**Kick-off: five-inch FPV quadcopter with action camera**

Pilots who fly by video goggles and film their flights want a ready-built craft that they can repair at the field. We'll build 300 a year. Works cost should stay under 450 dollars, without battery and action camera.

**It carries**
- An action camera of 71 x 51 x 34 mm and 158 g, on two 3 mm fingers with a 5 mm hole. It must tilt 0 to 25 degrees up with the battery on.
- A six-cell battery, 22.2 V, 72 x 35 x 36 mm, 220 g, with an XT60 plug.
- A 20 mm wide nose camera with M2 side threads, tilting 0 to 40 degrees up.
- A 30 x 29 x 13 mm video transmitter on a 20 mm square pattern, and a small 868 MHz receiver with a 150 mm T antenna.

**Targets**
- With propellers on, it fits a 340 x 300 mm case.
- At most 650 g with action camera, without battery.
- Total thrust at least five times the flying weight. Reckon strength at 15 N a rotor. Full throttle comes in bursts of two seconds.
- An arm takes 200 N at the motor, up or down, without a lasting bend.
- One broken arm can be changed without lifting out the electronics.
- Dry weather, but dewy grass and dust. Loss of radio signal must stop the motors.

**Trade fits**
Customers mix makes, so keep the 5 mm propeller bore with M5 nut, four M3 motor screws on a 16 mm circle, and 30.5 mm square board holes. We want to sell wearing parts singly, those inside the motors included.

**Our shop**
We are a small precision metal and plastics works with an electronics bench. We can't work carbon laminate or print soft plastics, and our moulds fill no wall under 1 mm.

The designer's answer:

**What governs the design**

Flying mass is about 620 g plus the 220 g battery, 840 g. Hover therefore asks 210 g of each rotor, and strength is reckoned at 15 N. The hardest load is the crash: 200 N at the end of an arm.

**1. Rotors wide apart, close fore and aft**

The propellers sweep 129 mm. I put the motors 180 mm apart across and 135 mm along, a 225 mm diagonal. Front and rear discs clear each other by 6 mm, and the frame by 9 mm. The swept outline is 309 x 264 mm.

A square layout that fills the 300 mm side of the case has its motors 171 mm apart. Its arms grow from 112.5 to 121 mm, and the discs pass less than 6 mm from the tail. It also brings the front discs further into the nose camera's view.

**2. Four separate arms, all one shape**

A one-piece frame has fewer joints, but one bent arm scraps it. Separate arms serve the repair. One shape, turned over for the other side, also serves the cost: one program and one spare.

Without carbon, the choice is between aluminium alloys. The weakest section is about 56 mm along the arm from the craft's middle, where a window leaves 6.6 mm of width at 5.5 mm thickness. Its section modulus is 6.6 x 5.5² / 6 = 33 mm³, with a lever of 56.7 mm to the motor.
- 7075-T6, yielding near 500 MPa, bends at about 290 N.
- 6061-T6, near 275 MPa, bends at about 160 N and fails the brief.

The windows save weight, and most lie under the wire cover and the motor.

**3. A clamp that lets one arm go**

The arm roots lie between a 2.5 mm lower plate and a 2 mm upper plate, with two M3 bolts each. They butt against a phenolic cross-shaped key. The key is 5 mm thick against the arms' 5.5, so the plates grip the arms and not the key.

Each root has an open 3.6 mm slot round the electronics' screw. With two bolts out and that screw eased, the arm slides straight sideways while the boards stay in place. The bolts come from below into clinch nuts, so nobody needs a spanner between the boards. The upper plate is 6061, soft enough to flow into the nuts' grooves. The lower and top plates are 7075.

**4. Battery on top, behind the camera**

Below the craft, a 36 mm high battery would need long legs and would take every landing. On top, with its middle 22 mm behind the craft's, it gives 220 x 22 = 4,840 g mm against the camera's 158 x 39 = 6,160. The video transmitter and the antennas in the tail help with the rest.

The camera's back meets the battery's top edge at 31 degrees of tilt. The nose camera hangs between two 2 mm phenolic side plates. A notch in the top plate lets its lens rise to 45 degrees.

The action camera hinges on an M5 x 25 socket-head screw, which takes a 4 mm key. A thumb screw would need no key, but its knob would overhang the front right disc: a lobe pointing straight down would pass only about 2 mm above the unloaded blades, and a blade that strikes it can burst. The socket head ends 13 mm short of the disc.

**5. Motors built from parts**

Sealed bought motors would not give single spares, so we build ours on bought stator cores. The winding gives 1,950 rpm/V, or 4.9 mN m an ampere. At the 30,000 rpm cap a propeller asks an estimated 0.155 N m, which is 32 A. The winding bears 25 A lasting and 40 A in short bursts.

The shaft slides through two shielded 4 x 9 x 4 bearings with 0.01 mm of play, and an O-ring takes out the end play. Pressing it in would load the balls and need a puller. One screw, reached from below through skid and arm, frees the bell. Thrust goes by that screw and a washer into the lower bearing, whose outer ring bears on a land in the base.

**6. Power and control**

Four rotors at the cap take 4 x 0.155 x 3,142 = 1,950 W, or 88 A at 22.2 V before losses. Plug and leads are rated at 60 A lasting and 160 A for two seconds, so the flight controller limits the total current to those values.

The speed controller and flight controller are two boards on silicone grommets. One combined board would be lower, but a burnt bridge would then cost the flight controller too. The stack's screws end 2.5 mm under the top plate.

**7. Propellers thickened for our moulds**

Three polycarbonate blades are 1.2 mm thick at the tip. Thinner blades would lift better, but with our moulds' 1 mm limit they might not fill. Trailing edges of 0.6 mm would fall 0.4 mm short of that limit, so they are just over 1 mm thick.

I estimate 1,400 g a rotor at 30,000 rpm. The blunt trailing edges may cost some of that lift; the brief needs 5 x 840 / 4 = 1,050 g.

**8. Cables**

Three leads run along each arm under a taped nylon cover. A shrink sleeve on the motor's tab holds them about 2 mm below the turning bell. A cable tie relieves the battery leads, and the nose camera's cable has a loop for its tilt.

**Making**

- **Three main plates:** laser-cut and anodised, without tooling. The clinch nuts' holes are drilled and stay bare.
- **Arms, key, camera side plates:** routed. The arms' windows have 1.8 mm corners for a 3 mm cutter.
- **Standoffs, washers, shafts and motor metalwork:** turned. Seats that must run true are cut in one chucking where possible.
- **Skids, bumper, wire covers, propellers:** moulded. Four skids and four covers a craft make 1,200 of each a year.
- **Action camera mount, antenna holder and clamp:** printed in PETG. The mount's finger slots are milled to 3.2 mm.
- **Battery pad:** laser-cut from adhesive rubber.
- **Two controller boards:** FR4, with parts placed and reflowed on our electronics bench.
- **Bought:** stator cores, magnets, bearings, cameras, radios, plug, capacitor, straps and fasteners.

**Assembly**

1. Build the motors and balance each bell. Press the nuts into the upper plate.
2. Lay key and arms on the lower plate, add the upper plate, and bolt up.
3. Fit stack screws, standoffs and bumper, then motors and skids.
4. Fit receiver, video transmitter and antennas.
5. Fit the speed controller, solder the leads, and tape on the covers.
6. Add the flight controller, the nose camera between its side plates, and the top plate.
7. Add pad, cable tie and camera mount. Test without propellers, then fit propellers, straps and action camera.

**Check against the brief**

- **Case 340 x 300 mm:** met, 309 x 264 mm.
- **Mass 650 g:** to be tested. The specification says 548 g, but the aluminium frame brings the estimate to about 620 g. That is under a tenth below the limit, so add up every part, the boards' components included, and weigh the first craft.
- **Thrust five times weight:** to be tested. The estimate is 5,600 / 840 = 6.7.
- **15 N a rotor:** met in the arm, 26 MPa against a yield near 500. For the blade roots, the stress from lift and spin at 30,000 rpm has to be worked out, then tested.
- **200 N on an arm:** the arm's own section holds to about 290 N. The clamp and plates aren't shown: reckon the upper plate's bending beyond the outer bolts, then test.
- **Arm change:** met. Tape, wire cover, skid and motor come off the arm first, and the motor stays wired.
- **Camera tilts:** met, 45 degrees against 40 at the nose, where the lens all but touches the top plate, and 31 against 25 for the action camera with the battery at its balance place.
- **Blades' clearance under thrust:** to be tested before flight. The action camera overhangs the front discs, about 20 mm above the unloaded blades at 25 degrees of tilt.
- **Two-second bursts:** within the plug's and winding's ratings, 88 A before losses against 160 and 32 A against 40. The speed controller's heat is to be reckoned and tested, because it depends on propeller air that I haven't worked out.
- **Dust and dew:** to be tested. The bearings have shields but no seals. The two controller boards need a protective coating, which isn't in the model yet.
- **Signal loss:** the controller cuts all four bridges. To be tested.
- **Trade fits, battery and radios:** met, with a 5 mm bore and M5 nut, four M3 on 16 mm, boards on 30.5 mm, the transmitter on 20 mm, clips for the 150 mm antenna, and an 87 mm pad under the 72 mm battery.
- **Single spares:** met, but new bearings and shafts need a press to fit.
- **Cost:** not costed, so a priced parts list with our hours must show the 450 dollars before release. The single arm shape, the untooled plates and the bought stator cores serve it.

**Weak spots still open**

- PETG damps vibration less than a soft mount would. If test films shake, the mount needs bought rubber bushes.
- There is no fuse, and the plug is the only isolator. Either the plus lead gets a fuse, or we ask the buyer whether he takes the craft without one.
- The wire cover's mould shut-off, the propellers' trailing edges and their gates, under the nuts, need proving in first mouldings.

design.py (build123d, millimetres) builds the pieces and their assembly, and ends with product, the parts list, where each made piece names the folder of its shop programs. Its other words: bodies: what moves as one, the first standing still; joins: how the copies of a body hold; joints: a tree, each at 0 in the pose drawn; holds_by: the pair that keeps a setting, or hand, or load; flexible: thin and springy; cables: drawn only; order: each copy with the way it comes from, and how far; show: about six seconds of the product at work; carries: the load of its use; yearly: how many are made in a year; spec: the ratings, loads, sizes and flows of such a product; drives: what moves each axis; tools: tool points with their payload; balances: it walks, flies, swims or balances. Part 1 of 2:

FILE: design.py
"""Five-inch FPV quadcopter with an action camera. The nose points to -y."""
import math

from build123d import *


# Key and camera plates are only squeezed, and are phenolic laminate
MOTOR_X, MOTOR_Y = 90, 67.5
REACH = math.hypot(MOTOR_X, MOTOR_Y)
SWEEP = math.degrees(math.atan2(MOTOR_Y, MOTOR_X))
SKID_H, ARM_T, KEY_T, LOWER_T, PLATE_T = 5.5, 5.5, 5, 2.5, 2
LONG_POST, SHORT_POST, POST_D, SHIM_T = 28, 20, 5, 0.5
POST_THREAD, POST_DRILL = 8, 10.5
Z_ARM = SKID_H
Z_LOWER = Z_ARM - LOWER_T
Z_MOTOR = Z_ARM + ARM_T
Z_FLOOR = Z_MOTOR + PLATE_T
Z_TOP = Z_ARM + LONG_POST
Z_DECK = Z_TOP + PLATE_T
M3_CLEAR, M3_CLOSE, M2_CLEAR, M3_CORE, M2_WASHER_T, PRESS_NUT_D, PRESS_NUT_H = 3.2, 3.1, 2.2, 2.5, 0.3, 4.2, 1.5
NOSE_POST, FRONT_POST, REAR_POST, TAIL_POST = (12, -69.5), (14, -33.5), (14, 33.5), (12, 75.5)
NOSE_END, TOP_FRONT, TAIL_END, NOSE_HALF, WAIST_HALF, TAIL_HALF = -75.5, -73.5, 79.5, 15.5, 18.5, 16
OUTER_BOLT = (23, 21)
INNER_BOLT = (8, 21.5)
STACK_PITCH, VIDEO_PITCH = 30.5, 20  # the standard board patterns
KEY_HALF, KEY_WEB, KEY_X, KEY_Y = 3.5, 7.5, 21, 25
ARM_WAIST, ARM_FLARE = (92, 4.6), (52, 5.8)  # along the arm, half width
PAD_CORNERS = [(-8, 12.2, 6), (0, 10.2, 12), (7, 10.4, 6), (18, 4.4, 4)]  # about the motor's axis
ARM_ROOT, ARM_SHOULDERS = (21.5, 25.5), [(37, 10, 30), (26, 13.5, 20), (34, -7, 25)]  # its reach along the key in x and y; its corners
ROOT_SLOT, ROOT_TOE, ROOT_EYE = 3.6, 13, (18.3, 8.5, 5.8)  # the toe's inner edge; x, y and diameter of its window
ARM_WINDOWS = [(41, 52, 4.4), (54, 65, 4.8), (67, 78, 5.4), (80, 90, 5.6), (92, 103, 5)]  # from, to, width; under the cover and the leads
PAD_CROSS, WINDOW_R = (15, 5.6), 1.8  # the window between the motor's feet
PAD_BORE, TOE_HOLE_X, TOE_HOLE_D = 6.5, 12.5, 4.5
TAB_Y, TAB_L, TAB_H, TAB_PLAY, RELIEF_D, SLOT_RELIEF = -51, 12, 1.8, 0.15, 2.2, 0.8
CHEEK_SQUEEZE = 0.06  # the camera plates stand so much higher than the standoffs, and the top plate clamps them
CHEEK_FRONT, CHEEK_BACK, CHEEK_NOTCH = -66, -37, 3
# Outlines, as the corners (x, y, radius) of their +x half
LOBES = [(28.5, -27.5, 6), (28.5, -16.5, 5), (21, -8, 10), (21, 8, 10), (28.5, 16.5, 5), (28.5, 27.5, 6)]
LOWER_OUTLINE = [(10, NOSE_END, 6), (NOSE_HALF, -73, 2.5), (NOSE_HALF, -50, 30), (WAIST_HALF, -32, 12), *LOBES]
UPPER_OUTLINE = [*LOBES, (WAIST_HALF, 29.5, 4), (WAIST_HALF, 38, 10), (TAIL_HALF, 46, 20), (TAIL_HALF, TAIL_END, 3.9), (5, TAIL_END, 2), (5, 72.5, 3)]
TOP_OUTLINE = [(8, -58, 3), (8, TOP_FRONT, 3.5), (NOSE_HALF, TOP_FRONT, 3.5), (NOSE_HALF, -46, 20), (WAIST_HALF, -38, 8), (WAIST_HALF, -29, 8),
               (TAIL_HALF, -22, 15), (TAIL_HALF, 25, 4), (WAIST_HALF, 29, 4), (WAIST_HALF, 34.5, 1.5), (TAIL_HALF, 37, 1.5), (TAIL_HALF, TAIL_END, 3.9),
               (6, TAIL_END, 3.9), (6, 66.5, 4)]
NOSE_EYE = (-63, 11.5)  # y, diameter
# Windows: y, width, length, corner radius
CENTRE_WINDOW = [(7.5, -16, 3), (14.5, -8, 3), (14.5, 8, 3), (7.5, 16, 3)]  # its +x half
LOWER_WINDOWS = [(-41, 14, 25, 4)]
UPPER_WINDOWS = [(46, 13, 16, 3), (63, 13, 12, 3)]
DECK_WINDOWS = [(-15, 20, 15, 3), (3, 20, 15, 3), (21, 20, 15, 3), (48, 20, 19, 3)]
MOUNT_WINDOW = (-42, 14, 25, 4)
CONE_D, CONE_TOP_D, CONE_H, CONE_RIM, CONE_SEAT, CONE_RECESS = 9.5, 6.9, 3, 0.8, 2.2, 6
WASHER_H, WASHER_TOP_D, SINK_D = 2.2, 7.5, 6.72  # countersink for ISO 10642 M3; under the craft
PAD_T, PAD_HALF, PAD_FRONT, PAD_BACK = 3, 14.5, -26, 61  # it holds the battery 1.35 clear of the deck's screw heads
PAD_OUTLINE = [(PAD_HALF, PAD_FRONT, 3), (PAD_HALF, 28.5, 1), (10.8, 31, 2), (10.8, 36, 2), (PAD_HALF, 38.5, 1), (PAD_HALF, PAD_BACK, 3)]
SKID_ROWS = [(SKID_H, 0), (3.7, 0.45), (1.8, 1.4), (0, 3.2)]  # height, inset
SKID_SEAT, SKID_WELL, SKID_HEEL, SKID_GROOVE = 2.5, 6.2, (-14.5, 4.5, 5), (5.7, 2.4, 5)  # groove: place, depth, radius
SKID_TOE, SKID_CORE = 1.3, ([(-9.5, 0), (12.5, 0), (0, -6.3), (0, 6.3)], 4, 2.9)  # the toe's rise; places, diameter and depth of the corings
BUMPER_T, BUMPER_H, BUMPER_FRONT, BUMPER_BACK, BUMPER_HALF, BUMPER_GAP = 2.5, 5.5, -78, -53, 15.7, 8.3
BUMPER_OUTLINE = [(11, BUMPER_FRONT, 8), (BUMPER_HALF, -76, 2), (BUMPER_HALF, BUMPER_BACK, 2), (BUMPER_GAP, BUMPER_BACK, 2), (BUMPER_GAP, -71, 6)]
BUMPER_RECESS = [(10, NOSE_END - 0.25, 6), (NOSE_HALF + 2, -72.35, 0.5), (NOSE_HALF + 2, 0, 0.5)]  # takes the lower plate
COVER_ROOT, COVER_TIP, COVER_WALL, COVER_BEVEL = (40, 5.3), (90, 3.5), 1, 1.2  # along the arm, height
TAPE_W, TAPE_TURNS = 19, [(54, 0.4), (70, 0.2)]  # where each turn begins, its thickness
DRAFT = 1

# Motor, size 2207; heights from the top of the arm
FOOT_PCD, FOOT_R, FOOT_H, FOOT_WAIST, FOOT_RELIEF = 16, 2.8, 3.6, 7.6, (5, 0.9)  # four M3 on the 16 mm motor pattern
LEAD_TAB, TAB_TOP, TAB_GROOVE = (15.5, 5), 1.9, (9.6, 6)  # the leads' tab: reach and width, top, the start and width of the groove down to it
SHRINK_ROWS, SHRINK_T = [(11.5, 0.9, 3.6), (16, 0.9, 3.6), (22, 0.3, 2.1)], 0.25  # the sleeve's inside: from the motor's axis, bottom, top
PHASE_D, LINK_D = 1.7, 0.7  # 20 and 30 AWG
COLUMN_D, SHOULDER_D, COLUMN_TOP, LAND_D = 11, 12.5, 14.5, 7.6
BEARING_D, BEARING_SEAT, BEARING_W, RACE_D, BEARING_Z = 9, 8.992, 4, 5.6, (2.5, 10.5)  # bearing 684 in an M7 seat
BALL_PCD, BALL_D, BALL_PLAY = 6.5, 1.6, 0.06
STATOR_Z, STATOR_D, STATOR_H, EPOXY_T, INDEX_D = 7, 22.5, 7, 0.15, 0.8
TEETH, TOOTH_W, YOKE_R, SHOE_T, SLOT_MOUTH = 12, 2.2, 6.7, 0.6, 1.4
COIL_ROWS = [(6.9, 3.65, 9), (10.2, 5.4, 10.6)]  # radius, width, height
COIL_TURNS, COIL_WIRE = 8, 0.53  # on each tooth
POLES, MAGNET_T, MAGNET_H, MAGNET_W = 14, 1.2, 7.5, 4.4
COMB_H, COMB_PLAY = 1.2, 0.05  # the teeth under the bell top that space the magnets
PUTTY = (0.6, 1.5, 25)  # thickness, height, arc
RING_D, RING_BORE, RING_SEAT, RING_Z, RING_H, RING_BEVEL = 27.5, 25.5, 26.1, 6, 11, 0.4
BELL_Z, BELL_ROOF, BELL_RIM, BELL_TOP, BELL_INSIDE, BELL_HUB = 14.2, 16.2, 17.3, 19.5, 24, 12
SPOKES, SPOKE_W, VENT_FROM, VENT_R = 5, 3.1, 6.3, 0.9
SLIT_W, SLIT_FROM = 1.5, 7.4  # the slit in each spoke is as wide as the least cutter
GLUE, PRESS, RING_PRESS, PROP_SEAT = 0.06, 0.03, 0.05, 4.98  # play for glue, interference of shaft and ring on the bell top, the hub's seat
RING_LEAD = (0.1, 0.5)
SHAFT_D, COLLAR_D, COLLAR_Z, SHAFT_TOP, THREAD_L = 5, 5.8, 15.3, 32, 8  # M5 propeller shaft, 12.5 proud
BEARING_BORE, JOURNAL_PLAY = 4, 0.01  # the journal slides through both bearings, so the O-ring can preload them and the bell pulls off by hand
JOURNAL_D = BEARING_BORE - JOURNAL_PLAY  # ground h5
SHAFT_HOLLOW, SHAFT_TAP = 2.05, (2.5, 5.5)  # bored through; M2.5 and its depth
END_WASHER = (5.6, 2.6, 0.5)  # outside, bore, thickness
HUB_D, HUB_H, HUB_BORE, BLADES, BLADE_EDGE = 12, 6.5, 5, 3, 1.2
AEROFOIL = [(1, 0), (0.88, 0.7), (0.65, 0.96), (0.3, 1), (0.12, 0.92), (0.03, 0.62)]  # from the nose and thickness, as parts of the chord and of the greatest thickness
# radius, width, rise from trailing to leading edge, height of the middle, thickness, camber. The outer blade and the trailing edge are as thin as the mould will fill: the edge's 1.2 is upright, and leaves just over 1 square to the blade's slope
BLADE_ROWS = [(4.5, 6.4, 3.4, 3.3, 2.4, 0.1), (12, 10.6, 4.9, 3.3, 2.1, 0.3), (19.5, 12.6, 5.3, 3.3, 1.8, 0.5),
              (27, 12.5, 5, 3.3, 1.65, 0.5), (34.5, 11.4, 4.2, 3.2, 1.5, 0.5), (42, 9.8, 3.4, 3.1, 1.4, 0.4),
              (49.5, 7.9, 2.4, 3, 1.3, 0.3), (57, 5.8, 1.5, 2.9, 1.25, 0.2), (64.5, 3, 0.7, 2.8, 1.2, 0.1)]
# name, side in x, side in y, angle of the first blade, angle of the first spoke
ROTORS = [("front right", -1, -1, 95, 14), ("front left", 1, -1, 95, 24), ("rear left", 1, 1, 88, 0), ("rear right", -1, 1, 97, 30)]

# Cameras
NOSE_PIVOT, NOSE_TILT = (0, -53, 18.5), 10
NOSE_W, NOSE_H, NOSE_FACE, NOSE_BACK, LENS_D, LENS_FRONT, CASE_SCREWS = 20, 21, 5.5, 9, 14, 17, (14.6, 16)
HINGE, ACTION_TILT = (0, -46, 48), 12.5
ACTION_W, ACTION_H, ACTION_D, ACTION_Z, ACTION_R = 71, 50.8, 27, 7.8, 9
SCREEN_AT, SCREEN_W, EYE_AT, EYE_W, EYE_OUT = (-14, 38.2), 30.8, (19.7, 42.6), 31.6, 6.6
MICROPHONE_Z, MICROPHONE_PITCH, LAMP_DROP, SHUTTER, DOOR_W = 20, 2.1, 3.9, (17, 13, 4.5), 19
TOP_MICROPHONE, DOOR_LATCH, EYE_PLATE, EYE_RING, SEAM = (2, -3), (1.2, 10, 2), 20.6, 19, 0.3
FINGER_X, FINGER_T, FINGER_R, FINGER_HOLE = 3.2, 3, 7.5, 5.2  # action camera finger standard
PRONG_R, PRONG_HALF, PRONG_PLAY, PRONG_FOOT, FLANGE_T, EAR_R = 7.3, 9.8, 0.2, (-63, -36), 2, 4.5
FLANGE_WAIST = [(16.5, -65, 6), (14, -59, 10), (14, -44, 10), (18.5, -38, 6)]
PRONG_LEAD, PRONG_BLEND = 0.4, 4
NUT_SEAT, NUT_BOSS, NUT_BOSS_R, NUT_AF, NUT_GRIP = 7.6, 12.3, 6.5, 8, 0.08
NUT_TURN = -20

# Electronics
BOARD_T, GROMMET_H, GROMMET_D, GROMMET_HOLE = 1.6, 5.6, 6, 4
Z_GROMMET = Z_FLOOR + PRESS_NUT_H
Z_ESC = Z_GROMMET + (GROMMET_H - BOARD_T) / 2
Z_FC = Z_ESC + GROMMET_H
BOARD_HALF, FC_HALF, ESC_TAB = 20.25, 16, (12, 29)
PHASE_X, PHASE_PITCH = 18.5, 3.9
BATTERY_PAD, CAP_PAD, CAP_HOLE = (8, 26), (2.5, 19.5), 1
LINK_Y, LINK_PITCH, VIDEO_PADS_X, RADIO_PADS_X = 14.3, 1.5, 2.5, -9.5
CAP_D, CAP_L, CAP_BED = 10, 16, (6.4, 5, 0.4)  # the bed's width, length and least thickness
CAP_AT = (0, 22.5, Z_ESC + BOARD_T + CAP_BED[2] + CAP_D / 2)
RADIO_AT, RADIO_SIZE, FOAM_AT, FOAM_SIZE = (0, 35.2), (18, 11, 3), (0, 34), (16, 7.5, 1)
VIDEO_Y, VIDEO_SIZE = 56.5, (30, 29, 13)
TEE_AT, TEE_SPAN, TEE_HUB = (0, 84.5, 11), 150, (5, 26)
WHIP_AT, WHIP_RISE, WHIP_D = (0, 78, 23), 32, 4
SLEEVE_D, PRINT_PLAY, HOLDER_H = 8.4, 0.3, 6
BRIDGE_Y, BRIDGE_W, BRIDGE_T, CLIP_W, CLIP_WALL, CLIP_BARB, CLIP_LIP = 80.5, 6, 3, 6, 1.2, 0.3, 3
SOCKET_HALF, SOCKET_L, SOCKET_LUG, SOCKET_SLIT = 4, 11, 7.5, 0.8
CLAMP_SCREW, CLAMP_NUT = (4.3, 7.5), (4, 1.6)  # below the antenna, along it; an M2 nut's flats and height
PLUG_AT, PLUG_LEAN, PLUG_PITCH, LEAD_D, LEAD_TIED = (0, 78, 43.5), 20, 7.2, 3.5, 2.8  # XT60
STRAP_W, STRAP_T, STRAP_Y, STRAP_HEM, BUCKLE_L, BUCKLE_WIRE = 16, 1.5, (15, 45), 1.5, 8, 1.5
TIE_Y, TIE_W, TIE_T = 64, 2.5, 1
BATTERY_Y = 22  # where the battery balances the craft
STRAP_LOOPS = [[(-16.5, Z_TOP, 2), (-39.5, 40, 3), (-35, 48.5, 8), (-4, 53, 60), (25, 49, 8), (28.5, 39.5, 5), (16.5, Z_TOP, 2)],
               [(-16.5, Z_TOP, 2), (-44, 46.5, 3), (-38, 54.5, 9), (0, 57.5, 60), (25, 54, 8), (28, 43, 6), (16.8, Z_TOP, 2)]]

UP = (Align.CENTER, Align.CENTER, Align.MIN)
DOWN = (Align.CENTER, Align.CENTER, Align.MAX)


def pair(*spots):
    return [(side * x, y) for x, y in spots for side in (-1, 1)]


def four(*spots):
    return [(sx * x, sy * y) for x, y in spots for sy in (-1, 1) for sx in (-1, 1)]


def along_arm(x, y):
    """A point of the frame in the arm's own coordinates."""
    turned = Vector(x, y).rotate(Axis.Z, -SWEEP)
    return turned.X, turned.Y


def arm_half(u):
    return ARM_FLARE[1] + (ARM_WAIST[1] - ARM_FLARE[1]) * (u - ARM_FLARE[0]) / (ARM_WAIST[0] - ARM_FLARE[0])


def rounded(corners):
    """A face through corners (x, y, radius)."""
    with BuildSketch(mode=Mode.PRIVATE) as face:
        with BuildLine():
            FilletPolyline(*[c[:2] for c in corners], radius=[c[2] for c in corners], close=True)
        make_face()
    found = face.sketch.face()
    return found if found.normal_at().Z > 0 else -found


def symmetric(corners):
    """The same from the corners of its +x half."""
    return rounded(corners + [(-x, y, r) for x, y, r in reversed(corners)])


def windows(rows):
    return [symmetric([(width / 2, y - length / 2, radius), (width / 2, y + length / 2, radius)]) for y, width, length, radius in rows]


def profile(points):
    """A half section (radius, z), to be revolved about z."""
    return Plane.XZ * Face(Wire.make_polygon(points))


STACK = four((STACK_PITCH / 2, STACK_PITCH / 2))
BOLTS = four(OUTER_BOLT, INNER_BOLT)
LONG_POSTS, SHORT_POSTS = pair(NOSE_POST, FRONT_POST), pair(REAR_POST, TAIL_POST)
FEET = four((FOOT_PCD / 2 * math.sqrt(0.5),) * 2)
VIDEO_HOLES = [(x, VIDEO_Y + y) for x, y in four((VIDEO_PITCH / 2, VIDEO_PITCH / 2))]
CHEEK_X = NOSE_W / 2 + PLATE_T / 2
ARM_HOLES = [along_arm(*p) for p in (OUTER_BOLT, INNER_BOLT)] + [(REACH + x, y) for x, y in FEET]


# ---------------------------------------------------------------- frame

def tab_slots():
    """The slots for the camera plates' tabs, relieved at their corners."""
    wide, long = PLATE_T + TAB_PLAY, TAB_L + TAB_PLAY
    with BuildSketch(mode=Mode.PRIVATE) as slots, Locations(*pair((CHEEK_X, TAB_Y))):
        Rectangle(wide, long)
        with GridLocations(wide - SLOT_RELIEF / 2, long - SLOT_RELIEF / 2, 2, 2):
            Circle(SLOT_RELIEF / 2)
    return slots.sketch


def make_lower_plate():
    with BuildPart() as plate:
        extrude(symmetric(LOWER_OUTLINE), LOWER_T)
        with BuildSketch():
            with Locations(*BOLTS, *STACK, *LONG_POSTS):
                Circle(M3_CLEAR / 2)
            add(tab_slots())
            with Locations((0, NOSE_EYE[0])):
                Circle(NOSE_EYE[1] / 2)
            add([symmetric(CENTRE_WINDOW), *windows(LOWER_WINDOWS)])
        extrude(amount=LOWER_T, mode=Mode.SUBTRACT)
    return plate.part


def make_upper_plate():
    """Lies on the arms and runs back as the tail's floor. It is of a softer alloy than the others, which flows into the grooves of the clinch nuts."""
    with BuildPart() as plate:
        extrude(symmetric(UPPER_OUTLINE), PLATE_T)
        with BuildSketch():
            with Locations(*BOLTS, *STACK):
                Circle(PRESS_NUT_D / 2)
            with Locations(*SHORT_POSTS):
                Circle(M3_CLEAR / 2)
            with Locations(*VIDEO_HOLES):
                Circle(M2_CLEAR / 2)
            add([symmetric(CENTRE_WINDOW), *windows(UPPER_WINDOWS)])
        extrude(amount=PLATE_T, mode=Mode.SUBTRACT)
    return plate.part


def make_top_plate():
    with BuildPart() as plate:
        extrude(symmetric(TOP_OUTLINE), PLATE_T)
        with BuildSketch():
            with Locations(*LONG_POSTS, *SHORT_POSTS):
                Circle(M3_CLEAR / 2)
            add(tab_slots())
            add(windows([*DECK_WINDOWS, MOUNT_WINDOW]))
        extrude(amount=PLATE_T, mode=Mode.SUBTRACT)
    return plate.part


def make_arm():
    """Along x from the middle of the craft; turned over, it serves on the other side. With its two bolts out, it slides off the stack screw, straight to the craft's side.

    Held at its outer bolt, it takes 49 N a mm at the motor, rings at 165 Hz, and from 290 N bends without breaking.
    """
    (screw_x, screw_y), half = STACK[-1], ROOT_SLOT / 2
    heel = [(KEY_HALF, ARM_ROOT[1], 1.5), (KEY_HALF, screw_y + half, 1.5)]
    slot = [(screw_x + half, screw_y + half, half - 0.1), (screw_x + half, screw_y - half, half - 0.1)]
    toe = [(ROOT_TOE, screw_y - half, 1), (ROOT_TOE, KEY_HALF, 1.5), (ARM_ROOT[0], KEY_HALF, 1.5)]
    root = [(*along_arm(x, y), r) for x, y, r in heel + slot + toe]
    pad = [(REACH + x, y, r) for x, y, r in PAD_CORNERS]
    shank = [(*ARM_FLARE, 40), (ARM_WAIST[0] + 5, arm_half(ARM_WAIST[0] + 5), 8)]
    with BuildPart() as arm:
        extrude(rounded([*root, ARM_SHOULDERS[-1], *[(u, -v, r) for u, v, r in shank + pad], *reversed(shank + pad), *ARM_SHOULDERS[:-1]]), ARM_T / 2, both=True)
        with BuildSketch() as openings:
            with Locations((REACH, 0)), PolarLocations(0, 2, angular_range=180):
                Rectangle(*PAD_CROSS)
            fillet(openings.vertices(), WINDOW_R)
            for start, end, width in ARM_WINDOWS:
                with Locations(((start + end) / 2, 0)):
                    RectangleRounded(end - start, width, WINDOW_R)
            with Locations(along_arm(*ROOT_EYE[:2])):
                Circle(ROOT_EYE[2] / 2)
        extrude(amount=ARM_T / 2, both=True, mode=Mode.SUBTRACT)
        with Locations(*ARM_HOLES):
            Hole(M3_CLOSE / 2)
        with Locations((REACH + TOE_HOLE_X, 0)):
            Hole(TOE_HOLE_D / 2)
    return arm.part


def make_key():
    """Each arm is pushed home against this cross while its bolts are drawn tight, so the four pinch it. It is thinner than they are, to leave them the plates' clamp"""
    quarter = [(KEY_X, KEY_HALF, 2), (KEY_WEB, KEY_HALF, 1.5), (KEY_HALF, KEY_WEB, 1.5), (KEY_HALF, KEY_Y, 2)]
    with BuildPart() as key:
        extrude(symmetric([(x, -y, r) for x, y, r in reversed(quarter)] + quarter), KEY_T)
        Hole(PAD_BORE / 2)
    return key.part


def make_camera_plate():
    """Drawn flat: x runs toward the tail, y up from the lower plate."""
    pivot, high = (NOSE_PIVOT[1], NOSE_PIVOT[2] - Z_ARM + CHEEK_SQUEEZE / 2), LONG_POST + CHEEK_SQUEEZE
    with BuildPart() as plate:
        with BuildSketch():
            add(rounded([(CHEEK_FRONT, 0, 0.5), (CHEEK_BACK, 0, 0.5), (CHEEK_BACK, high, 0.5), (CHEEK_FRONT, high, 0.5),
                         (CHEEK_FRONT + CHEEK_NOTCH, high / 2, 25)]))
            with Locations((TAB_Y, high / 2)):
                RectangleRounded(TAB_L, high + 2 * TAB_H, 0.6)
            with Locations((TAB_Y, high / 2)), GridLocations(TAB_L + RELIEF_D, high, 2, 2):
                Circle(RELIEF_D / 2, mode=Mode.SUBTRACT)
            with Locations(pivot):
                Circle(M2_CLEAR / 2, mode=Mode.SUBTRACT)
        extrude(amount=PLATE_T)
    return plate.part


def standoff(length):
    with BuildPart() as post:
        Cylinder(POST_D / 2, length, align=UP)
        chamfer(post.edges().filter_by(GeomType.CIRCLE), 0.3)
        for end in (Plane.XY.offset(length), Plane(origin=(0, 0, 0), z_dir=(0, 0, -1))):
            with Locations(end):
                Hole(M3_CORE / 2, POST_DRILL)
                Hole(1.5, POST_THREAD)
    return post.part


def make_long_standoff():
    return standoff(LONG_POST)


def make_short_standoff():
    return standoff(SHORT_POST)


def make_cone_washer():
    with BuildPart() as cone:
        revolve(profile([(0, 0), (CONE_D / 2, 0), (CONE_D / 2, CONE_RIM), (CONE_TOP_D / 2, CONE_H), (0, CONE_H)]), Axis.Z)
        with Locations((0, 0, CONE_H)):
            CounterBoreHole(M3_CLEAR / 2, CONE_RECESS / 2, CONE_H - CONE_SEAT)
    return cone.part


def make_bolt_washer():
    with BuildPart() as washer:
        revolve(profile([(0, 0), (CONE_D / 2, 0), (CONE_D / 2, CONE_RIM), (WASHER_TOP_D / 2, WASHER_H), (0, WASHER_H)]), Axis.Z)
        with Locations((0, 0, WASHER_H)):
            CounterSinkHole(M3_CLEAR / 2, SINK_D / 2, counter_sink_angle=90)
    return washer.part


def make_battery_pad():
    with BuildPart() as pad:
        extrude(symmetric(PAD_OUTLINE), PAD_T)
        extrude(windows(DECK_WINDOWS), PAD_T, mode=Mode.SUBTRACT)
    return pad.part


def make_skid():
    (groove_x, groove_depth, groove_r), (places, core_d, core_depth) = SKID_GROOVE, SKID_CORE
    side = [SKID_HEEL, *PAD_CORNERS]
    outline = rounded([(x, -y, r) for x, y, r in side] + side[::-1]).outer_wire()
    with BuildPart() as skid:
        loft([Pos(0, 0, z) * Face(outline.offset_2d(-inset - 0.01)) for z, inset in SKID_ROWS])
        with Locations((groove_x, 0, groove_depth - groove_r)):
            Cylinder(groove_r, 30, rotation=(90, 0, 0), mode=Mode.SUBTRACT)
        with Locations((groove_x, 0, 0)):
            Box(20, 30, SKID_TOE, align=(Align.MIN, Align.CENTER, Align.MIN), mode=Mode.SUBTRACT)
        with Locations(*FEET):
            Cone(SKID_WELL / 2 + 0.05, SKID_WELL / 2, SKID_SEAT, align=UP, mode=Mode.SUBTRACT)
            Hole(M3_CLEAR / 2)
        Cone(PAD_BORE / 2 + 0.1, PAD_BORE / 2, SKID_H, align=UP, mode=Mode.SUBTRACT)
        with Locations(*[(x, y, SKID_H) for x, y in places]):
            Cone(core_d / 2 - 0.1, core_d / 2, core_depth, align=DOWN, mode=Mode.SUBTRACT)
        fillet(skid.edges(Select.LAST).filter_by(GeomType.CIRCLE).group_by(Axis.Z)[0], 0.7)
    return skid.part


def make_bumper():
    """Its floor lies under the lower plate; the rim stands before the plate's nose."""
    with BuildPart() as bumper:
        extrude(-(Pos(0, 0, BUMPER_T) * symmetric(BUMPER_OUTLINE)), BUMPER_T, taper=DRAFT)
        chamfer(bumper.edges().group_by(Axis.Z)[0], 0.6)
        with BuildSketch(Plane.XY.offset(BUMPER_T)):
            add(symmetric(BUMPER_OUTLINE))
            add(symmetric(BUMPER_RECESS), mode=Mode.SUBTRACT)
        extrude(amount=BUMPER_H - BUMPER_T, taper=DRAFT)
        with Locations(*[Plane(origin=(x, y, 0), z_dir=(0, 0, -1)) for x, y in pair(NOSE_POST)]):
            CounterSinkHole(M3_CLEAR / 2, SINK_D / 2, BUMPER_T, 90)
    return bumper.part


def cover_section(u, grow=0, foot=0):
    """Across the arm at u: the cover's outside, grown by grow and reaching foot below the top of the arm."""
    high = COVER_ROOT[1] + (COVER_TIP[1] - COVER_ROOT[1]) * (u - COVER_ROOT[0]) / (COVER_TIP[0] - COVER_ROOT[0]) + grow
    half, bevel = arm_half(u) + grow, COVER_BEVEL + 0.6 * grow
    top = half - (high - bevel) * math.tan(math.radians(DRAFT))
    side = [(half, -foot)] * bool(foot) + [(half, 0), (top, high - bevel), (top - bevel, high)]
    return Face(Wire.make_polygon([(u, y, z) for y, z in side + [(-y, z) for y, z in reversed(side)]]))


def make_wire_cover():
    with BuildPart() as cover:
        loft([cover_section(u) for u in (COVER_ROOT[0], COVER_TIP[0])])
        loft([cover_section(u, -COVER_WALL, 1) for u in (COVER_ROOT[0] - 1, COVER_TIP[0] + 1)], mode=Mode.SUBTRACT)
    return cover.part


def make_tape():
    with BuildPart() as tape:
        for start, thick in TAPE_TURNS:
            loft([cover_section(u, thick, ARM_T + thick) for u in (start, start + TAPE_W)])
        loft([cover_section(u, 0, ARM_T) for u in (ARM_FLARE[0], COVER_TIP[0])], mode=Mode.SUBTRACT)
    return tape.part


def make_finger_mount():
    """Stands on the top plate, z = 0."""
    hinge = (HINGE[1], HINGE[2] - Z_DECK)
    (ear_x, ear_y), (back_x, back_y), ear = NOSE_POST, FRONT_POST, EAR_R - 0.1
    with BuildPart() as mount:
        extrude(symmetric([(ear_x - EAR_R, PRONG_FOOT[0] - 1, 2), (ear_x - EAR_R, ear_y - EAR_R, ear), (ear_x + EAR_R, ear_y - EAR_R, ear),
                           *FLANGE_WAIST, (back_x + EAR_R, back_y + EAR_R, ear)]), FLANGE_T)
        with BuildSketch(Plane.YZ):
            with BuildLine():
                CenterArc(hinge, PRONG_R, 0, 360)
                Line((PRONG_FOOT[0], FLANGE_T), (PRONG_FOOT[1], FLANGE_T))
            make_hull()
        extrude(amount=PRONG_HALF + PRONG_BLEND, both=True)
        with BuildSketch(Plane.XZ), Locations(*pair((PRONG_HALF + 10, FLANGE_T + 15))):  # the outer prongs blend into the flange
            RectangleRounded(20, 30, PRONG_BLEND)
        extrude(amount=-ear_y, mode=Mode.SUBTRACT)
        with Locations(*[(x, y, FLANGE_T) for x, y in pair(FRONT_POST)]):
            Cylinder(CONE_D / 2 + PRINT_PLAY, 2 * hinge[1], align=UP, mode=Mode.SUBTRACT)
        with BuildSketch(Plane.YZ.offset(PRONG_HALF)):
            with Locations(hinge):
                Circle(NUT_BOSS_R)
                Rectangle(2 * NUT_BOSS_R, hinge[1], align=(Align.CENTER, Align.MAX))
        extrude(amount=NUT_BOSS - PRONG_HALF)
        with Locations(*[(side * FINGER_X, hinge[0], hinge[1] - FINGER_R - 0.5) for side in (-1, 1)]):  # the standard's 3.2 gaps, which the hinge screw closes
            Box(FINGER_T + PRONG_PLAY, 40, 20, align=UP, mode=Mode.SUBTRACT)
        chamfer(mount.edges(Select.LAST).filter_by_position(Axis.Z, hinge[1] - FINGER_R, hinge[1] + PRONG_R), PRONG_LEAD)
        with BuildSketch(Plane.YZ.offset(NUT_SEAT)), Locations(hinge):
            RegularPolygon((NUT_AF - NUT_GRIP) / 2, 6, major_radius=False, rotation=30)
        extrude(amount=NUT_BOSS, mode=Mode.SUBTRACT)
        chamfer(mount.edges(Select.LAST).group_by(Axis.X)[-1], PRONG_LEAD)
        with Locations(Plane.YZ), Locations(hinge):
            Hole(FINGER_HOLE / 2 + 0.1)
        with Locations(*LONG_POSTS):
            Hole(M3_CLEAR / 2 + 0.1)
    return mount.part


def sleeves(height):
    """Two tubes that slide over the tail standoffs."""
    with BuildPart(mode=Mode.PRIVATE) as tubes, Locations(*pair(TAIL_POST)):
        Cylinder(SLEEVE_D / 2, height, align=UP)
    return tubes.part


def make_antenna_holder():
    """Two clips for the T antenna, hung from the tail standoffs"""
    y, z = TEE_AT[1], TEE_AT[2] - Z_FLOOR - SHIM_T
    r = TEE_HUB[0] / 2
    mouth = [(r - CLIP_BARB, 0), (r - CLIP_BARB, 1 - CLIP_LIP), (r + CLIP_BARB, -CLIP_LIP)]
    with BuildPart() as holder:
        add(sleeves(HOLDER_H))
        with Locations((0, BRIDGE_Y, HOLDER_H)):
            Box(2 * TAIL_POST[0], BRIDGE_W, BRIDGE_T, align=DOWN)
        with BuildSketch(*[Plane.YZ.offset(side * (TAIL_POST[0] - CLIP_W / 2)) for side in (-1, 1)]):
            with Locations((y, HOLDER_H)):
                Rectangle(2 * (r + CLIP_WALL), HOLDER_H - z + CLIP_LIP, align=(Align.CENTER, Align.MAX))
            with Locations((y, z)):
                Circle(r, mode=Mode.SUBTRACT)
                Rectangle(2 * r, HOLDER_H, align=(Align.CENTER, Align.MIN), mode=Mode.SUBTRACT)
                Polygon(*[(-v, w) for v, w in mouth], *reversed(mouth), align=None, mode=Mode.SUBTRACT)
                with Locations((0, r)):  # the stop between the two arms
                    Rectangle(2 * r - 2, HOLDER_H - r + 0.5, align=(Align.CENTER, Align.MIN))
        extrude(amount=CLIP_W / 2, both=True)
        with Locations(*pair(TAIL_POST)):
            Hole((POST_D + PRINT_PLAY) / 2)
    return holder.part


def make_antenna_clamp():
    """A raked, slit socket for the video antenna, on the tail standoffs"""
    base = Z_FLOOR + SHIM_T + HOLDER_H
    rake = Plane(origin=(0, WHIP_AT[1], WHIP_AT[2] - base), x_dir=(1, 0, 0), z_dir=Vector(0, 1, 0).rotate(Axis.X, WHIP_RISE))
    mouth = [rake.from_local_coords((0, v, s)) for v, s in ((SOCKET_LUG, SOCKET_L), (-SOCKET_HALF, SOCKET_L), (-SOCKET_HALF, -0.5))]
    screw = Plane(origin=rake.from_local_coords((SOCKET_HALF, *CLAMP_SCREW)), x_dir=rake.z_dir, z_dir=(1, 0, 0))
    with BuildPart() as clamp:
        add(sleeves(Z_TOP - base - PRINT_PLAY))
        with Locations((0, BRIDGE_Y)):
            Box(2 * TAIL_POST[0], BRIDGE_W, BRIDGE_T + 1, align=UP)
        with BuildSketch(Plane.YZ):
            Polygon((mouth[2].Y, 0), (mouth[0].Y - mouth[0].Z, 0), *[(p.Y, p.Z) for p in mouth], align=None)
        extrude(amount=SOCKET_HALF, both=True)
        with Locations(rake):
            Hole(WHIP_D / 2)  # drawn with the screw tight
            with Locations((0, 0, SOCKET_L)):
                Box(SOCKET_SLIT, 2 * SOCKET_LUG, SOCKET_L - 2.5, align=(Align.CENTER, Align.MIN, Align.MAX), mode=Mode.SUBTRACT)
        with Locations(screw):
            Hole(M2_CLEAR / 2 + 0.1)
        with BuildSketch(screw):
            RegularPolygon((CLAMP_NUT[0] + PRINT_PLAY) / 2, 6, major_radius=False)
        extrude(amount=-CLAMP_NUT[1], mode=Mode.SUBTRACT)
        with Locations(*pair(TAIL_POST)):
            Hole((POST_D + PRINT_PLAY) / 2)
    return clamp.part


# ---------------------------------------------------------------- motor and propeller

def base_outline():
    """Four feet, and the leads' tab toward -x."""
    corner, (reach, width) = FEET[-1][0] + FOOT_R + 0.4, LEAD_TAB
    corners = [(*tuple(Vector(x, y).rotate(Axis.Z, 90 * k))[:2], r) for k in range(4) for x, y, r in ((FOOT_WAIST, 0, 6), (corner, corner, FOOT_R))]
    tab = [(0.3 - corner, width / 2, 2.6), (-reach, width / 2, 1.5)]
    corners[4:5] = tab + [(x, -y, r) for x, y, r in reversed(tab)]
    return rounded(corners)


def make_motor_base():
    with BuildPart() as base:
        extrude(base_outline(), FOOT_H)
        revolve(profile([(0, 0), (SHOULDER_D / 2, 0), (SHOULDER_D / 2, STATOR_Z), (COLUMN_D / 2, STATOR_Z), (COLUMN_D / 2, COLUMN_TOP - 0.3), (COLUMN_D / 2 - 0.3, COLUMN_TOP), (0, COLUMN_TOP)]), Axis.Z)
        seat, low, high = BEARING_SEAT / 2, BEARING_Z[0] + BEARING_W, BEARING_Z[1]
        revolve(profile([(0, 0), (seat + 0.3, 0), (seat, 0.3), (seat, low), (LAND_D / 2, low), (LAND_D / 2, high), (seat, high), (seat, COLUMN_TOP - 0.3), (seat + 0.3, COLUMN_TOP), (0, COLUMN_TOP)]),
                Axis.Z, mode=Mode.SUBTRACT)
        with PolarLocations(0, 2, angular_range=180):
            Box(2 * LEAD_TAB[0] + 2, *FOOT_RELIEF, align=UP, mode=Mode.SUBTRACT)
        with BuildSketch(Plane.XY.offset(TAB_TOP)):
            SlotCenterPoint((-LEAD_TAB[0], 0), (-TAB_GROOVE[0], 0), TAB_GROOVE[1])
        extrude(amount=FOOT_H, mode=Mode.SUBTRACT)
        with Locations(*FEET):
            Hole(1.5)
    return base.part


def make_lead_sleeve():
    """Shrunk over the three leads and the base's tab, it holds them 2 mm under the bell."""
    with BuildPart() as sleeve:
        for wall, mode in ((SHRINK_T, Mode.ADD), (0, Mode.SUBTRACT)):
            for reach, low, high in SHRINK_ROWS:
                with BuildSketch(Plane.YZ.offset(-reach)), Locations((0, (low + high) / 2)):
                    RectangleRounded(3 * PHASE_D + 0.2 + 2 * wall, high - low + 2 * wall, 0.15 + wall)
            loft(ruled=True, mode=mode)
    return sleeve.part


def stator_slot():
    """The corners of one coated slot, between two teeth, open to the outside."""
    pitch, shoe, half = 360 / TEETH, STATOR_D / 2 - SHOE_T - EPOXY_T, TOOTH_W / 2 + EPOXY_T
    flank = [Vector(math.sqrt(r * r - half * half), half).rotate(Axis.Z, -pitch / 2) for r in (YOKE_R + EPOXY_T, shoe - 0.2)]
    side = [(p.X, p.Y) for p in flank] + [(shoe, -SLOT_MOUTH / 2), (STATOR_D / 2 + 0.5, -SLOT_MOUTH / 2)]
    return side + [(x, -y) for x, y in reversed(side)]


def make_stator_core():
    """An interlocked stack of 0.2 mm sheets. Epoxy covers its slots and the teeth's ends."""
    with BuildPart() as core:
        Cylinder(STATOR_D / 2, STATOR_H)
        Cylinder(STATOR_D / 2 - SHOE_T / 2, STATOR_H + 2 * EPOXY_T)
        with Locations((0, 0, STATOR_H / 2), (0, 0, -STATOR_H / 2 - EPOXY_T)):
            Cylinder(SHOULDER_D / 2 + 0.1, EPOXY_T, align=UP, mode=Mode.SUBTRACT)
        with BuildSketch():
            Circle((COLUMN_D + GLUE) / 2)
            with Locations((COLUMN_D / 2, 0)):
                Circle(INDEX_D / 2)
            with PolarLocations(0, TEETH, start_angle=180 / TEETH):
                Polygon(*stator_slot(), align=None)
        extrude(amount=STATOR_H, both=True, mode=Mode.SUBTRACT)
    return core.part


def make_winding():
    """Twelve coils and the crossovers under them; z = 0 is the middle of the stack."""
    with BuildPart() as coil:
        for radius, width, height in COIL_ROWS:
            with BuildSketch(Plane.YZ.offset(radius)):
                RectangleRounded(width, height, 0.45 * width)
        loft()
        Box(STATOR_D, TOOTH_W + 2 * EPOXY_T + 0.02, STATOR_H + 2 * EPOXY_T + 0.02, mode=Mode.SUBTRACT)
    with BuildPart() as winding:
        with PolarLocations(0, TEETH):
            add(coil.part)
        revolve(profile([(7.4, -4.9), (8.2, -4.9), (8.2, -4.1), (7.4, -4.1)]), Axis.Z)
    return winding.part


def make_flux_ring():
    out, bore, seat, step = RING_D / 2, RING_BORE / 2, RING_SEAT / 2, BELL_Z - RING_Z
    with BuildPart() as ring:
        revolve(profile([(bore, 0), (out - 0.3, 0), (out, 0.3), (out, RING_H - RING_BEVEL), (out - RING_BEVEL, RING_H), (seat, RING_H), (seat, step), (bore, step)]), Axis.Z)
    return ring.part


def make_magnet():
    back = (RING_BORE - GLUE) / 2
    with BuildPart() as magnet:
        with BuildSketch():
            Circle(back)
            Circle(back - MAGNET_T, mode=Mode.SUBTRACT)
            Rectangle(back + 1, MAGNET_W, align=(Align.MIN, Align.CENTER), mode=Mode.INTERSECT)
        extrude(amount=MAGNET_H)
    return magnet.part


def make_balancing_putty():
    """Each finished bell is spun on a balancer and trimmed to grade G6.3, 0.03 g mm, with putty inside its skirt. Place and amount differ from bell to bell"""
    (thick, high, arc), skirt = PUTTY, BELL_INSIDE / 2
    with BuildPart() as putty:
        revolve(profile([(skirt, BELL_ROOF), (skirt - thick, BELL_ROOF), (skirt - thick, BELL_ROOF - high + thick), (skirt, BELL_ROOF - high)]), Axis.Z, arc)
    return putty.part


def bell_vents():
    """The windows between the spokes, and the slit in each spoke."""
    with BuildSketch(mode=Mode.PRIVATE) as vents:
        Circle(BELL_INSIDE / 2)
        Circle(VENT_FROM, mode=Mode.SUBTRACT)
        with PolarLocations(BELL_INSIDE / 2, SPOKES):
            Rectangle(BELL_INSIDE, SPOKE_W, mode=Mode.SUBTRACT)
        fillet(vents.vertices(), VENT_R)
        with PolarLocations((SLIT_FROM + BELL_INSIDE / 2 - 0.1) / 2, SPOKES):
            SlotOverall(BELL_INSIDE / 2 - 0.1 - SLIT_FROM, SLIT_W)
    return vents.sketch


def make_bell_top():
    """Pressed into the flux ring, down to its step. The comb under its skirt gives each magnet its place and its end stop."""
    out, comb, inside, bore = (RING_SEAT + RING_PRESS) / 2, (RING_BORE - GLUE) / 2, BELL_INSIDE / 2, SHAFT_D / 2
    with BuildPart() as bell:
        revolve(profile([(inside, BELL_Z - COMB_H), (comb - 0.3, BELL_Z - COMB_H), (comb, BELL_Z - COMB_H + 0.3), (comb, BELL_Z), (out - RING_LEAD[0], BELL_Z), (out, BELL_Z + RING_LEAD[1]), (out, BELL_RIM),
                         (inside, BELL_RIM), (BELL_HUB / 2, BELL_TOP), (bore, BELL_TOP), (bore, BELL_ROOF), (inside, BELL_ROOF)]), Axis.Z)
        extrude(bell_vents(), BELL_TOP, mode=Mode.SUBTRACT)
        with Locations((0, 0, BELL_Z)), PolarLocations(inside, POLES):
            Box(3, MAGNET_W + COMB_PLAY, COMB_H, align=DOWN, mode=Mode.SUBTRACT)
    return bell.part


def make_shaft():
    journal, collar, seat, prop, foot = JOURNAL_D / 2, COLLAR_D / 2, (SHAFT_D + PRESS) / 2, PROP_SEAT / 2, BEARING_Z[0]
    with BuildPart() as shaft:
        revolve(profile([(0, foot), (journal - 0.3, foot), (journal, foot + 0.3), (journal, COLLAR_Z), (collar, COLLAR_Z), (collar, BELL_ROOF), (seat, BELL_ROOF), (seat, BELL_TOP - 0.3),
                         (prop, BELL_TOP), (prop, SHAFT_TOP - 0.5), (prop - 0.5, SHAFT_TOP), (0, SHAFT_TOP)]), Axis.Z)
        with Locations((0, 0, SHAFT_TOP)):
            Hole(SHAFT_HOLLOW / 2, SHAFT_TOP)
        with Locations(Plane(origin=(0, 0, foot), z_dir=(0, 0, -1))):
            Hole(SHAFT_TAP[0] / 2, SHAFT_TAP[1])
    return shaft.part


def ring(outside, bore, height):
    with BuildPart() as part:
        Cylinder(outside / 2, height, align=UP)
        Hole(bore / 2)
    return part.part


def make_end_washer():
    return ring(*END_WASHER)


def blade_point(row, hand, along, above=0):
    """A point of a blade's section: along its chord from the nose (0) to the trailing edge (1), and above its mean line."""
    radius, width, rise, middle, _, camber = row
    s = 1 - 2 * along
    return Vector(radius, hand * s * width / 2, middle + s * rise / 2 + camber * (1 - s * s) + above)


def blade_section(row, hand):
    """An aerofoil with a round nose and a blunt trailing edge."""
    halves = [(along, (part * row[4] + BLADE_EDGE * along * (1 - part)) / 2) for along, part in AEROFOIL]
    stations = [*halves, (0, 0), *[(along, -half) for along, half in reversed(halves)]]
    rim = [blade_point(row, hand, *station) for station in stations]
    steps = [math.copysign(math.sqrt(along), -half) for along, half in stations]
    return Face(Wire([Edge.make_spline(rim, parameters=steps), Edge.make_line(rim[-1], rim[0])]))


def propeller(hand):
    """hand 1 turns anticlockwise, seen from above. The bore is the trade's 5 mm, without draft, and centres on the shaft's plain seat."""
    taper = HUB_H / 2 * math.tan(math.radians(DRAFT))
    with BuildPart() as blade:
        loft([blade_section(row, hand) for row in BLADE_ROWS])
    with BuildPart() as prop:
        revolve(profile([(HUB_BORE / 2, 0.3), (HUB_BORE / 2 + 0.3, 0), (HUB_D / 2 - taper, 0), (HUB_D / 2, HUB_H / 2), (HUB_D / 2 - taper, HUB_H), (HUB_BORE / 2, HUB_H)]), Axis.Z)
        with PolarLocations(0, BLADES):
            add(blade.part)
    return prop.part


def make_clockwise_propeller():
    return propeller(-1)


def make_anticlockwise_propeller():
    return propeller(1)


# ---------------------------------------------------------------- boards

def make_speed_controller():
    with BuildPart() as board:
        extrude(symmetric([(BOARD_HALF, -BOARD_HALF, 4), (BOARD_HALF, BOARD_HALF, 4), (ESC_TAB[0], BOARD_HALF, 1), (*ESC_TAB, 1)]), BOARD_T)
        with Locations(*STACK):
            Hole(GROMMET_HOLE / 2)
        with Locations(*pair(CAP_PAD)):
            Hole(CAP_HOLE / 2)
    return board.part


def make_flight_controller():
    ear = STACK_PITCH - BOARD_HALF
    quarter = [(FC_HALF, ear - 2, 1), (BOARD_HALF, ear + 2, 2), (BOARD_HALF, BOARD_HALF, 4), (ear + 2, BOARD_HALF, 2), (ear - 2, FC_HALF, 1)]
    with BuildPart() as board:
        extrude(symmetric([(x, -y, r) for x, y, r in reversed(quarter)] + quarter), BOARD_T)
        with Locations(*STACK):
            Hole(GROMMET_HOLE / 2)
    return board.part


# ---------------------------------------------------------------- bought parts

def socket_screw(d, length, head, key, socket_top):
    """A shank under the head's outline (radius, z), with a hexagon socket."""
    with BuildPart() as screw:
        revolve(profile([(0, -length), (d / 2 - 0.3, -length), (d / 2, 0.3 - length), *head, (0, socket_top)]), Axis.Z)
        with BuildSketch(Plane.XY.offset(socket_top)):
            RegularPolygon(key / 2, 6, major_radius=False)
        extrude(amount=-0.4 * d, mode=Mode.SUBTRACT)
    return screw.part

def make_button_screw(d, length):
    across, high, key = {2.5: (4.7, 1.4, 1.5), 3: (5.7, 1.65, 2)}[d]
    with BuildPart() as screw:
        with BuildSketch(Plane.XZ):
            with BuildLine():
                Polyline((0.7 * key, high), (0, high), (0, -length), (d / 2 - 0.3, -length), (d / 2, 0.3 - length), (d / 2, 0), (across / 2, 0), (across / 2, 0.25))
                RadiusArc((across / 2, 0.25), (0.7 * key, high), -d)
            make_face()
        revolve(axis=Axis.Z)
        with BuildSketch(Plane.XY.offset(high)):
            RegularPolygon(key / 2, 6, major_radius=False)
        extrude(amount=-0.35 * d, mode=Mode.SUBTRACT)
    return screw.part


def make_countersunk_screw(length):
    return socket_screw(3, length, [(1.5, 1.5 - SINK_D / 2), (SINK_D / 2, 0)], 2, 0)


def make_cap_screw(length, d=2):
    across, key = {2: (3.8, 1.5), 5: (8.5, 4)}[d]
    return socket_screw(d, length, [(d / 2, 0), (across / 2, 0), (across / 2, 0.9 * d), (across / 2 - 0.15, d)], key, d)


def make_nut(d, flats, high, collar=0, flange=0):
    """A hexagon nut; with collar, a nylon-insert nut of that height; with flange, on a rim of that diameter."""
    corner = flats / math.sqrt(3)
    with BuildPart() as nut:
        with BuildSketch():
            RegularPolygon(corner, 6)
        extrude(amount=high)
        revolve(profile([(0, 0), (flats / 2, 0), (corner + 0.1, 0.1 * d), (corner + 0.1, high - 0.1 * d), (flats / 2, high), (0, high)]), Axis.Z, mode=Mode.INTERSECT)
        if collar:
            revolve(profile([(0, high), (0.47 * flats, high), (0.47 * flats, collar - 0.5), (0.4 * flats, collar), (0, collar)]), Axis.Z)
            with Locations((0, 0, collar)), PolarLocations(0.47 * flats, 6):  # the stakes that hold the insert
                Box(0.2 * flats, 0.1 * flats, 0.1 * flats, mode=Mode.SUBTRACT)
        if flange:
            revolve(profile([(0, 0), (flange / 2, 0), (flange / 2, 0.7), (flats / 2 - 0.2, 1.4), (0, 1.4)]), Axis.Z)
        Hole(d / 2)
    return nut.part


def make_press_nut():
    with BuildPart() as nut:
        Cylinder(3.15, PRESS_NUT_H, align=UP)
        Cylinder(PRESS_NUT_D / 2, 0.9, align=DOWN)
        Hole(1.5)
    return nut.part


def make_inner_ring():
    with BuildPart() as inner:
        add(ring(RACE_D, BEARING_BORE, BEARING_W))
        with Locations((0, 0, BEARING_W / 2)):
            Torus(BALL_PCD / 2, (BALL_D + BALL_PLAY) / 2, mode=Mode.SUBTRACT)
    return inner.part


def make_outer_ring():
    """With the balls, which hold the inner ring by its raceway. Their row is drawn as one ring"""
    with BuildPart() as outer:
        add(ring(BEARING_D, RACE_D + 0.3, BEARING_W))
        with Locations((0, 0, BEARING_W / 2)):
            Torus(BALL_PCD / 2, BALL_D / 2)
    return outer.part


def make_o_ring():
    with BuildPart() as o_ring:
        Torus(BEARING_BORE / 2 + 0.5, 0.5)
    return o_ring.part


def make_grommet():
    with BuildPart() as grommet:
        Cylinder(GROMMET_D / 2, GROMMET_H)
        chamfer(grommet.edges().filter_by(GeomType.CIRCLE), 0.6)
        revolve(profile([(GROMMET_HOLE / 2, -BOARD_T / 2), (GROMMET_D, -BOARD_T / 2), (GROMMET_D, BOARD_T / 2), (GROMMET_HOLE / 2, BOARD_T / 2)]), Axis.Z, mode=Mode.SUBTRACT)
        Hole(1.5)
    return grommet.part


def front(y):
    """A sketch plane at y that faces the nose."""
    return Plane.XZ.offset(-y)


def make_nose_camera():
    """About its pivot."""
    with BuildPart() as camera:
        with BuildSketch(front(NOSE_BACK)):
            RectangleRounded(NOSE_W, NOSE_H, 2.5)
        extrude(amount=NOSE_BACK + NOSE_FACE)
        chamfer(camera.edges().group_by(Axis.Y)[0], 0.4)
        chamfer(camera.edges().group_by(Axis.Y)[-1], 2.2)
        with Locations(front(-NOSE_FACE)), GridLocations(*CASE_SCREWS, 2, 2):
            Hole(1.5, 1.4)
        with Locations(*[Plane(origin=(side * NOSE_W / 2, 0, 0), z_dir=(side, 0, 0)) for side in (-1, 1)]):
            Hole(1, 4)
    return camera.part


def make_case_screw():
    with BuildPart() as head:
        Cylinder(1.3, 1.1, align=UP)
        with Locations((0, 0, 1.1)), PolarLocations(0, 2, 45, 180):
            Box(1.7, 0.4, 1.2, mode=Mode.SUBTRACT)
    return head.part


def make_nose_lens():
    length = LENS_FRONT - NOSE_FACE
    with BuildPart() as lens:
        revolve(profile([(0, 0), (6, 0), (6, 5.5), (LENS_D / 2, 6.5), (LENS_D / 2, length - 0.7), (LENS_D / 2 - 0.7, length), (4.2, length), (3.7, length - 0.9), (0, length - 0.9)]), Axis.Z)
        with Locations((0, 0, length - 2.5)):  # the seam of its front ring
            Torus(LENS_D / 2, SEAM, mode=Mode.SUBTRACT)
    return lens.part


def make_glass(d, high):
    with BuildPart() as glass:
        with BuildSketch(Plane.XZ):
            with BuildLine():
                Polyline((0, high), (0, 0), (d / 2, 0))
                TangentArc((0, high), (d / 2, 0), tangent=(1, 0))
            make_face()
        revolve(axis=Axis.Z)
    return glass.part


def make_action_camera():
    """About its hinge."""
    face, top = -ACTION_D / 2, ACTION_Z + ACTION_H
    middle = (0, ACTION_Z + ACTION_H / 2)
    with BuildPart() as camera:
        with BuildSketch(Plane.XZ), Locations(middle):
            RectangleRounded(ACTION_W, ACTION_H, ACTION_R)
        extrude(amount=ACTION_D / 2, both=True)
        fillet(camera.edges().group_by(Axis.Y)[0] + camera.edges().group_by(Axis.Y)[-1], 2.5)
        with BuildSketch(front(face + 3)), Locations(EYE_AT):  # the lens turret
            RectangleRounded(EYE_W - 1, EYE_W - 1, ACTION_R - 0.5)
        extrude(amount=4)
        with BuildSketch(front(face)):  # screen, status lamp, microphone
            with Locations(SCREEN_AT):
                RectangleRounded(SCREEN_W, SCREEN_W, 5)
            with Locations((SCREEN_AT[0], top - LAMP_DROP)):
                SlotOverall(4.4, 1)
            with Locations((EYE_AT[0], MICROPHONE_Z)), GridLocations(MICROPHONE_PITCH, MICROPHONE_PITCH, 3, 3):
                Circle(0.5)
        extrude(amount=-0.8, mode=Mode.SUBTRACT)
        with BuildSketch(front(-face)), Locations(middle):  # rear screen
            RectangleRounded(ACTION_W - 8, ACTION_H - 8, 5)
        extrude(amount=0.8, mode=Mode.SUBTRACT)
        with BuildSketch(Plane.XY.offset(top)), Locations((SCREEN_AT[0], 1)):  # shutter button
            RectangleRounded(*SHUTTER)
        extrude(amount=0.5)
        with BuildSketch(Plane.YZ.offset(ACTION_W / 2)), Locations((1, middle[1] + 4)):  # mode button
            RectangleRounded(11, 13, 4)
        extrude(amount=0.4)
        with BuildSketch(Plane.YZ.offset(-ACTION_W / 2)), Locations(middle):  # seam of the battery door
            Rectangle(DOOR_W, ACTION_H)
            Rectangle(DOOR_W - 1, ACTION_H, mode=Mode.SUBTRACT)
        extrude(amount=0.5, mode=Mode.SUBTRACT)
        with Locations((-ACTION_W / 2 + 5.5, 0, top), (-ACTION_W / 2 + 2.5, 0, ACTION_Z + 2.5)):  # the door's hinge gap and latch
            Box(1.2, 16, 4, mode=Mode.SUBTRACT)
        with Locations((0.3 - ACTION_W / 2, 0, ACTION_Z + ACTION_R - 2)):  # the latch's thumb ridge
            Box(*DOOR_LATCH)
        with Locations((*TOP_MICROPHONE, top)):
            Hole(0.5, 1)
        with BuildSketch(*[Plane.YZ.offset(side * FINGER_X) for side in (-1, 1)]):
            Circle(FINGER_R)
            Rectangle(2 * FINGER_R, ACTION_Z + 1, align=(Align.CENTER, Align.MIN))
            Circle(FINGER_HOLE / 2, mode=Mode.SUBTRACT)
        extrude(amount=FINGER_T / 2, both=True)
        with Locations(front(face - 1)), Locations(EYE_AT):
            add(lens_cover())
    return camera.part


def make_screen(width, height):
    with BuildPart() as screen:
        with BuildSketch():
            RectangleRounded(width - 0.2, height - 0.2, 4.9)
        extrude(amount=0.8)
    return screen.part


def lens_cover():
    high = EYE_OUT - 1
    with BuildPart(mode=Mode.PRIVATE) as cover:
        with BuildSketch():
            RectangleRounded(EYE_W, EYE_W, 8)
        extrude(amount=high)
        fillet(cover.edges().group_by(Axis.Z)[-1], 1.2)
        for z, width in ((high, 28), (high - 1.6, 23)):
            with BuildSketch(Plane.XY.offset(z)):
                RectangleRounded(width, width, width / 4.6)
        loft(mode=Mode.SUBTRACT)
        with BuildSketch(Plane.XY.offset(high - 1.6)):  # the seams of the lens's mask
            RectangleRounded(EYE_PLATE + 2 * SEAM, EYE_PLATE + 2 * SEAM, 3 + SEAM)
            RectangleRounded(EYE_PLATE, EYE_PLATE, 3, mode=Mode.SUBTRACT)
            Circle(EYE_RING / 2 + SEAM)
            Circle(EYE_RING / 2, mode=Mode.SUBTRACT)
        extrude(amount=-SEAM, mode=Mode.SUBTRACT)
        revolve(profile([(0, high), (0, high - 3.2), (5.8, high - 3.2), (5.8, high - 1.9), (7.5, high - 1.9), (7.5, high - 2.6), (8.1, high - 2.6), (8.1, high)]), Axis.Z, mode=Mode.SUBTRACT)
    return cover.part


def make_video_unit():
    wide, long, high = VIDEO_SIZE
    with BuildPart() as unit:
        for z, thick, inset in ((0, 3, 0), (3, 2, 1), (5, 3, 0), (8, 2, 1), (10, high - 10, 0)):  # three heat sinks with two boards between
            with BuildSketch(Plane.XY.offset(z)):
                RectangleRounded(wide - inset, long - inset, 3)
            extrude(amount=thick)
        with Locations((0, 3, high)), GridLocations(3, 1, 8, 1):
            Box(1.2, 16, 2, mode=Mode.SUBTRACT)
        with BuildSketch(Plane.YZ.offset(wide / 2)), Locations((0, 6.5)):  # USB-C socket
            SlotOverall(8.4, 2.6)
        extrude(amount=-6, mode=Mode.SUBTRACT)
        with Locations(Plane(origin=(0, 0, 0), z_dir=(0, 0, -1))), GridLocations(VIDEO_PITCH, VIDEO_PITCH, 2, 2):
            Hole(1, 5)
    return unit.part


def make_video_antenna():
    with BuildPart() as antenna:
        revolve(profile([(0, 0), (WHIP_D / 2, 0), (WHIP_D / 2, 19), (3.5, 22), (7.5, 23), (7.5, 34), (0, 34)]), Axis.Z)
        fillet(antenna.edges().filter_by(GeomType.CIRCLE).group_by(Axis.Z)[-1], 2.5)
    return antenna.part


def make_tee_antenna():
    with BuildPart() as antenna:
        Cylinder(0.6, TEE_SPAN - 2, rotation=(0, 90, 0))
        Cylinder(TEE_HUB[0] / 2, TEE_HUB[1], rotation=(0, 90, 0))
        Cylinder(1.5, 4.5, rotation=(90, 0, 0), align=UP)
        with BuildSketch():
            with Locations(*pair((TEE_SPAN / 2 - 6, 0))):
                SlotOverall(12, 2.6)
            split(bisect_by=Plane.XZ)
        revolve(axis=Axis.X)
    return antenna.part


def make_receiver():
    with BuildPart() as receiver:
        Box(*RADIO_SIZE, align=UP)
        fillet(receiver.edges().filter_by(Axis.X), 0.8)
    return receiver.part


def make_foam_tape():
    with BuildPart() as foam:
        Box(*FOAM_SIZE, align=UP)
    return foam.part


def make_capacitor():
    """Lies along y on the speed controller, its vent 3.5 clear of the video unit; its legs are bent down through the board."""
    reach, drop = CAP_PAD[1] - CAP_AT[1], Z_ESC - 0.5 - CAP_AT[2]
    with BuildPart() as capacitor:
        Cylinder(CAP_D / 2, CAP_L, rotation=(-90, 0, 0), align=UP)
        fillet(capacitor.edges().filter_by(GeomType.CIRCLE), 0.7)
        for x in (-CAP_PAD[0], CAP_PAD[0]):
            with BuildLine() as leg:
                FilletPolyline((x, 0.5, 0), (x, reach, 0), (x, reach, drop), radius=1.5)
            with BuildSketch(Plane(origin=(x, 0.5, 0), z_dir=(0, -1, 0))):
                Circle(0.45)
            sweep(path=leg.wire())
    return capacitor.part


def make_capacitor_bed():
    """The bead of glue that the capacitor lies in"""
    wide, long, thin = CAP_BED
    with BuildPart() as bed:
        with BuildSketch(Plane.XZ):
            Rectangle(wide, 2, align=(Align.CENTER, Align.MIN))
            with Locations((0, thin + CAP_D / 2)):
                Circle(CAP_D / 2, mode=Mode.SUBTRACT)
        extrude(amount=long / 2, both=True)
    return bed.part


def make_battery_plug():
    with BuildPart() as plug:
        with BuildSketch():
            RectangleRounded(8.8, 16.2, 2.5)
        extrude(amount=8.5)
        with BuildSketch(Plane.XY.offset(8.5)) as shell:
            Rectangle(8.2, 15.6)
            chamfer(shell.vertices().group_by(Axis.Y)[-1], 2.4)
        extrude(amount=12)
        with BuildSketch(Plane.XY.offset(20.5)):
            offset(shell.sketch_local, -0.8, kind=Kind.INTERSECTION)
            with GridLocations(1, PLUG_PITCH, 1, 2):
                Circle(1.75, mode=Mode.SUBTRACT)
        extrude(amount=-7.5, mode=Mode.SUBTRACT)
    return plug.part


PLUG = Pos(PLUG_AT) * Rot(-PLUG_LEAN, 0, 0)
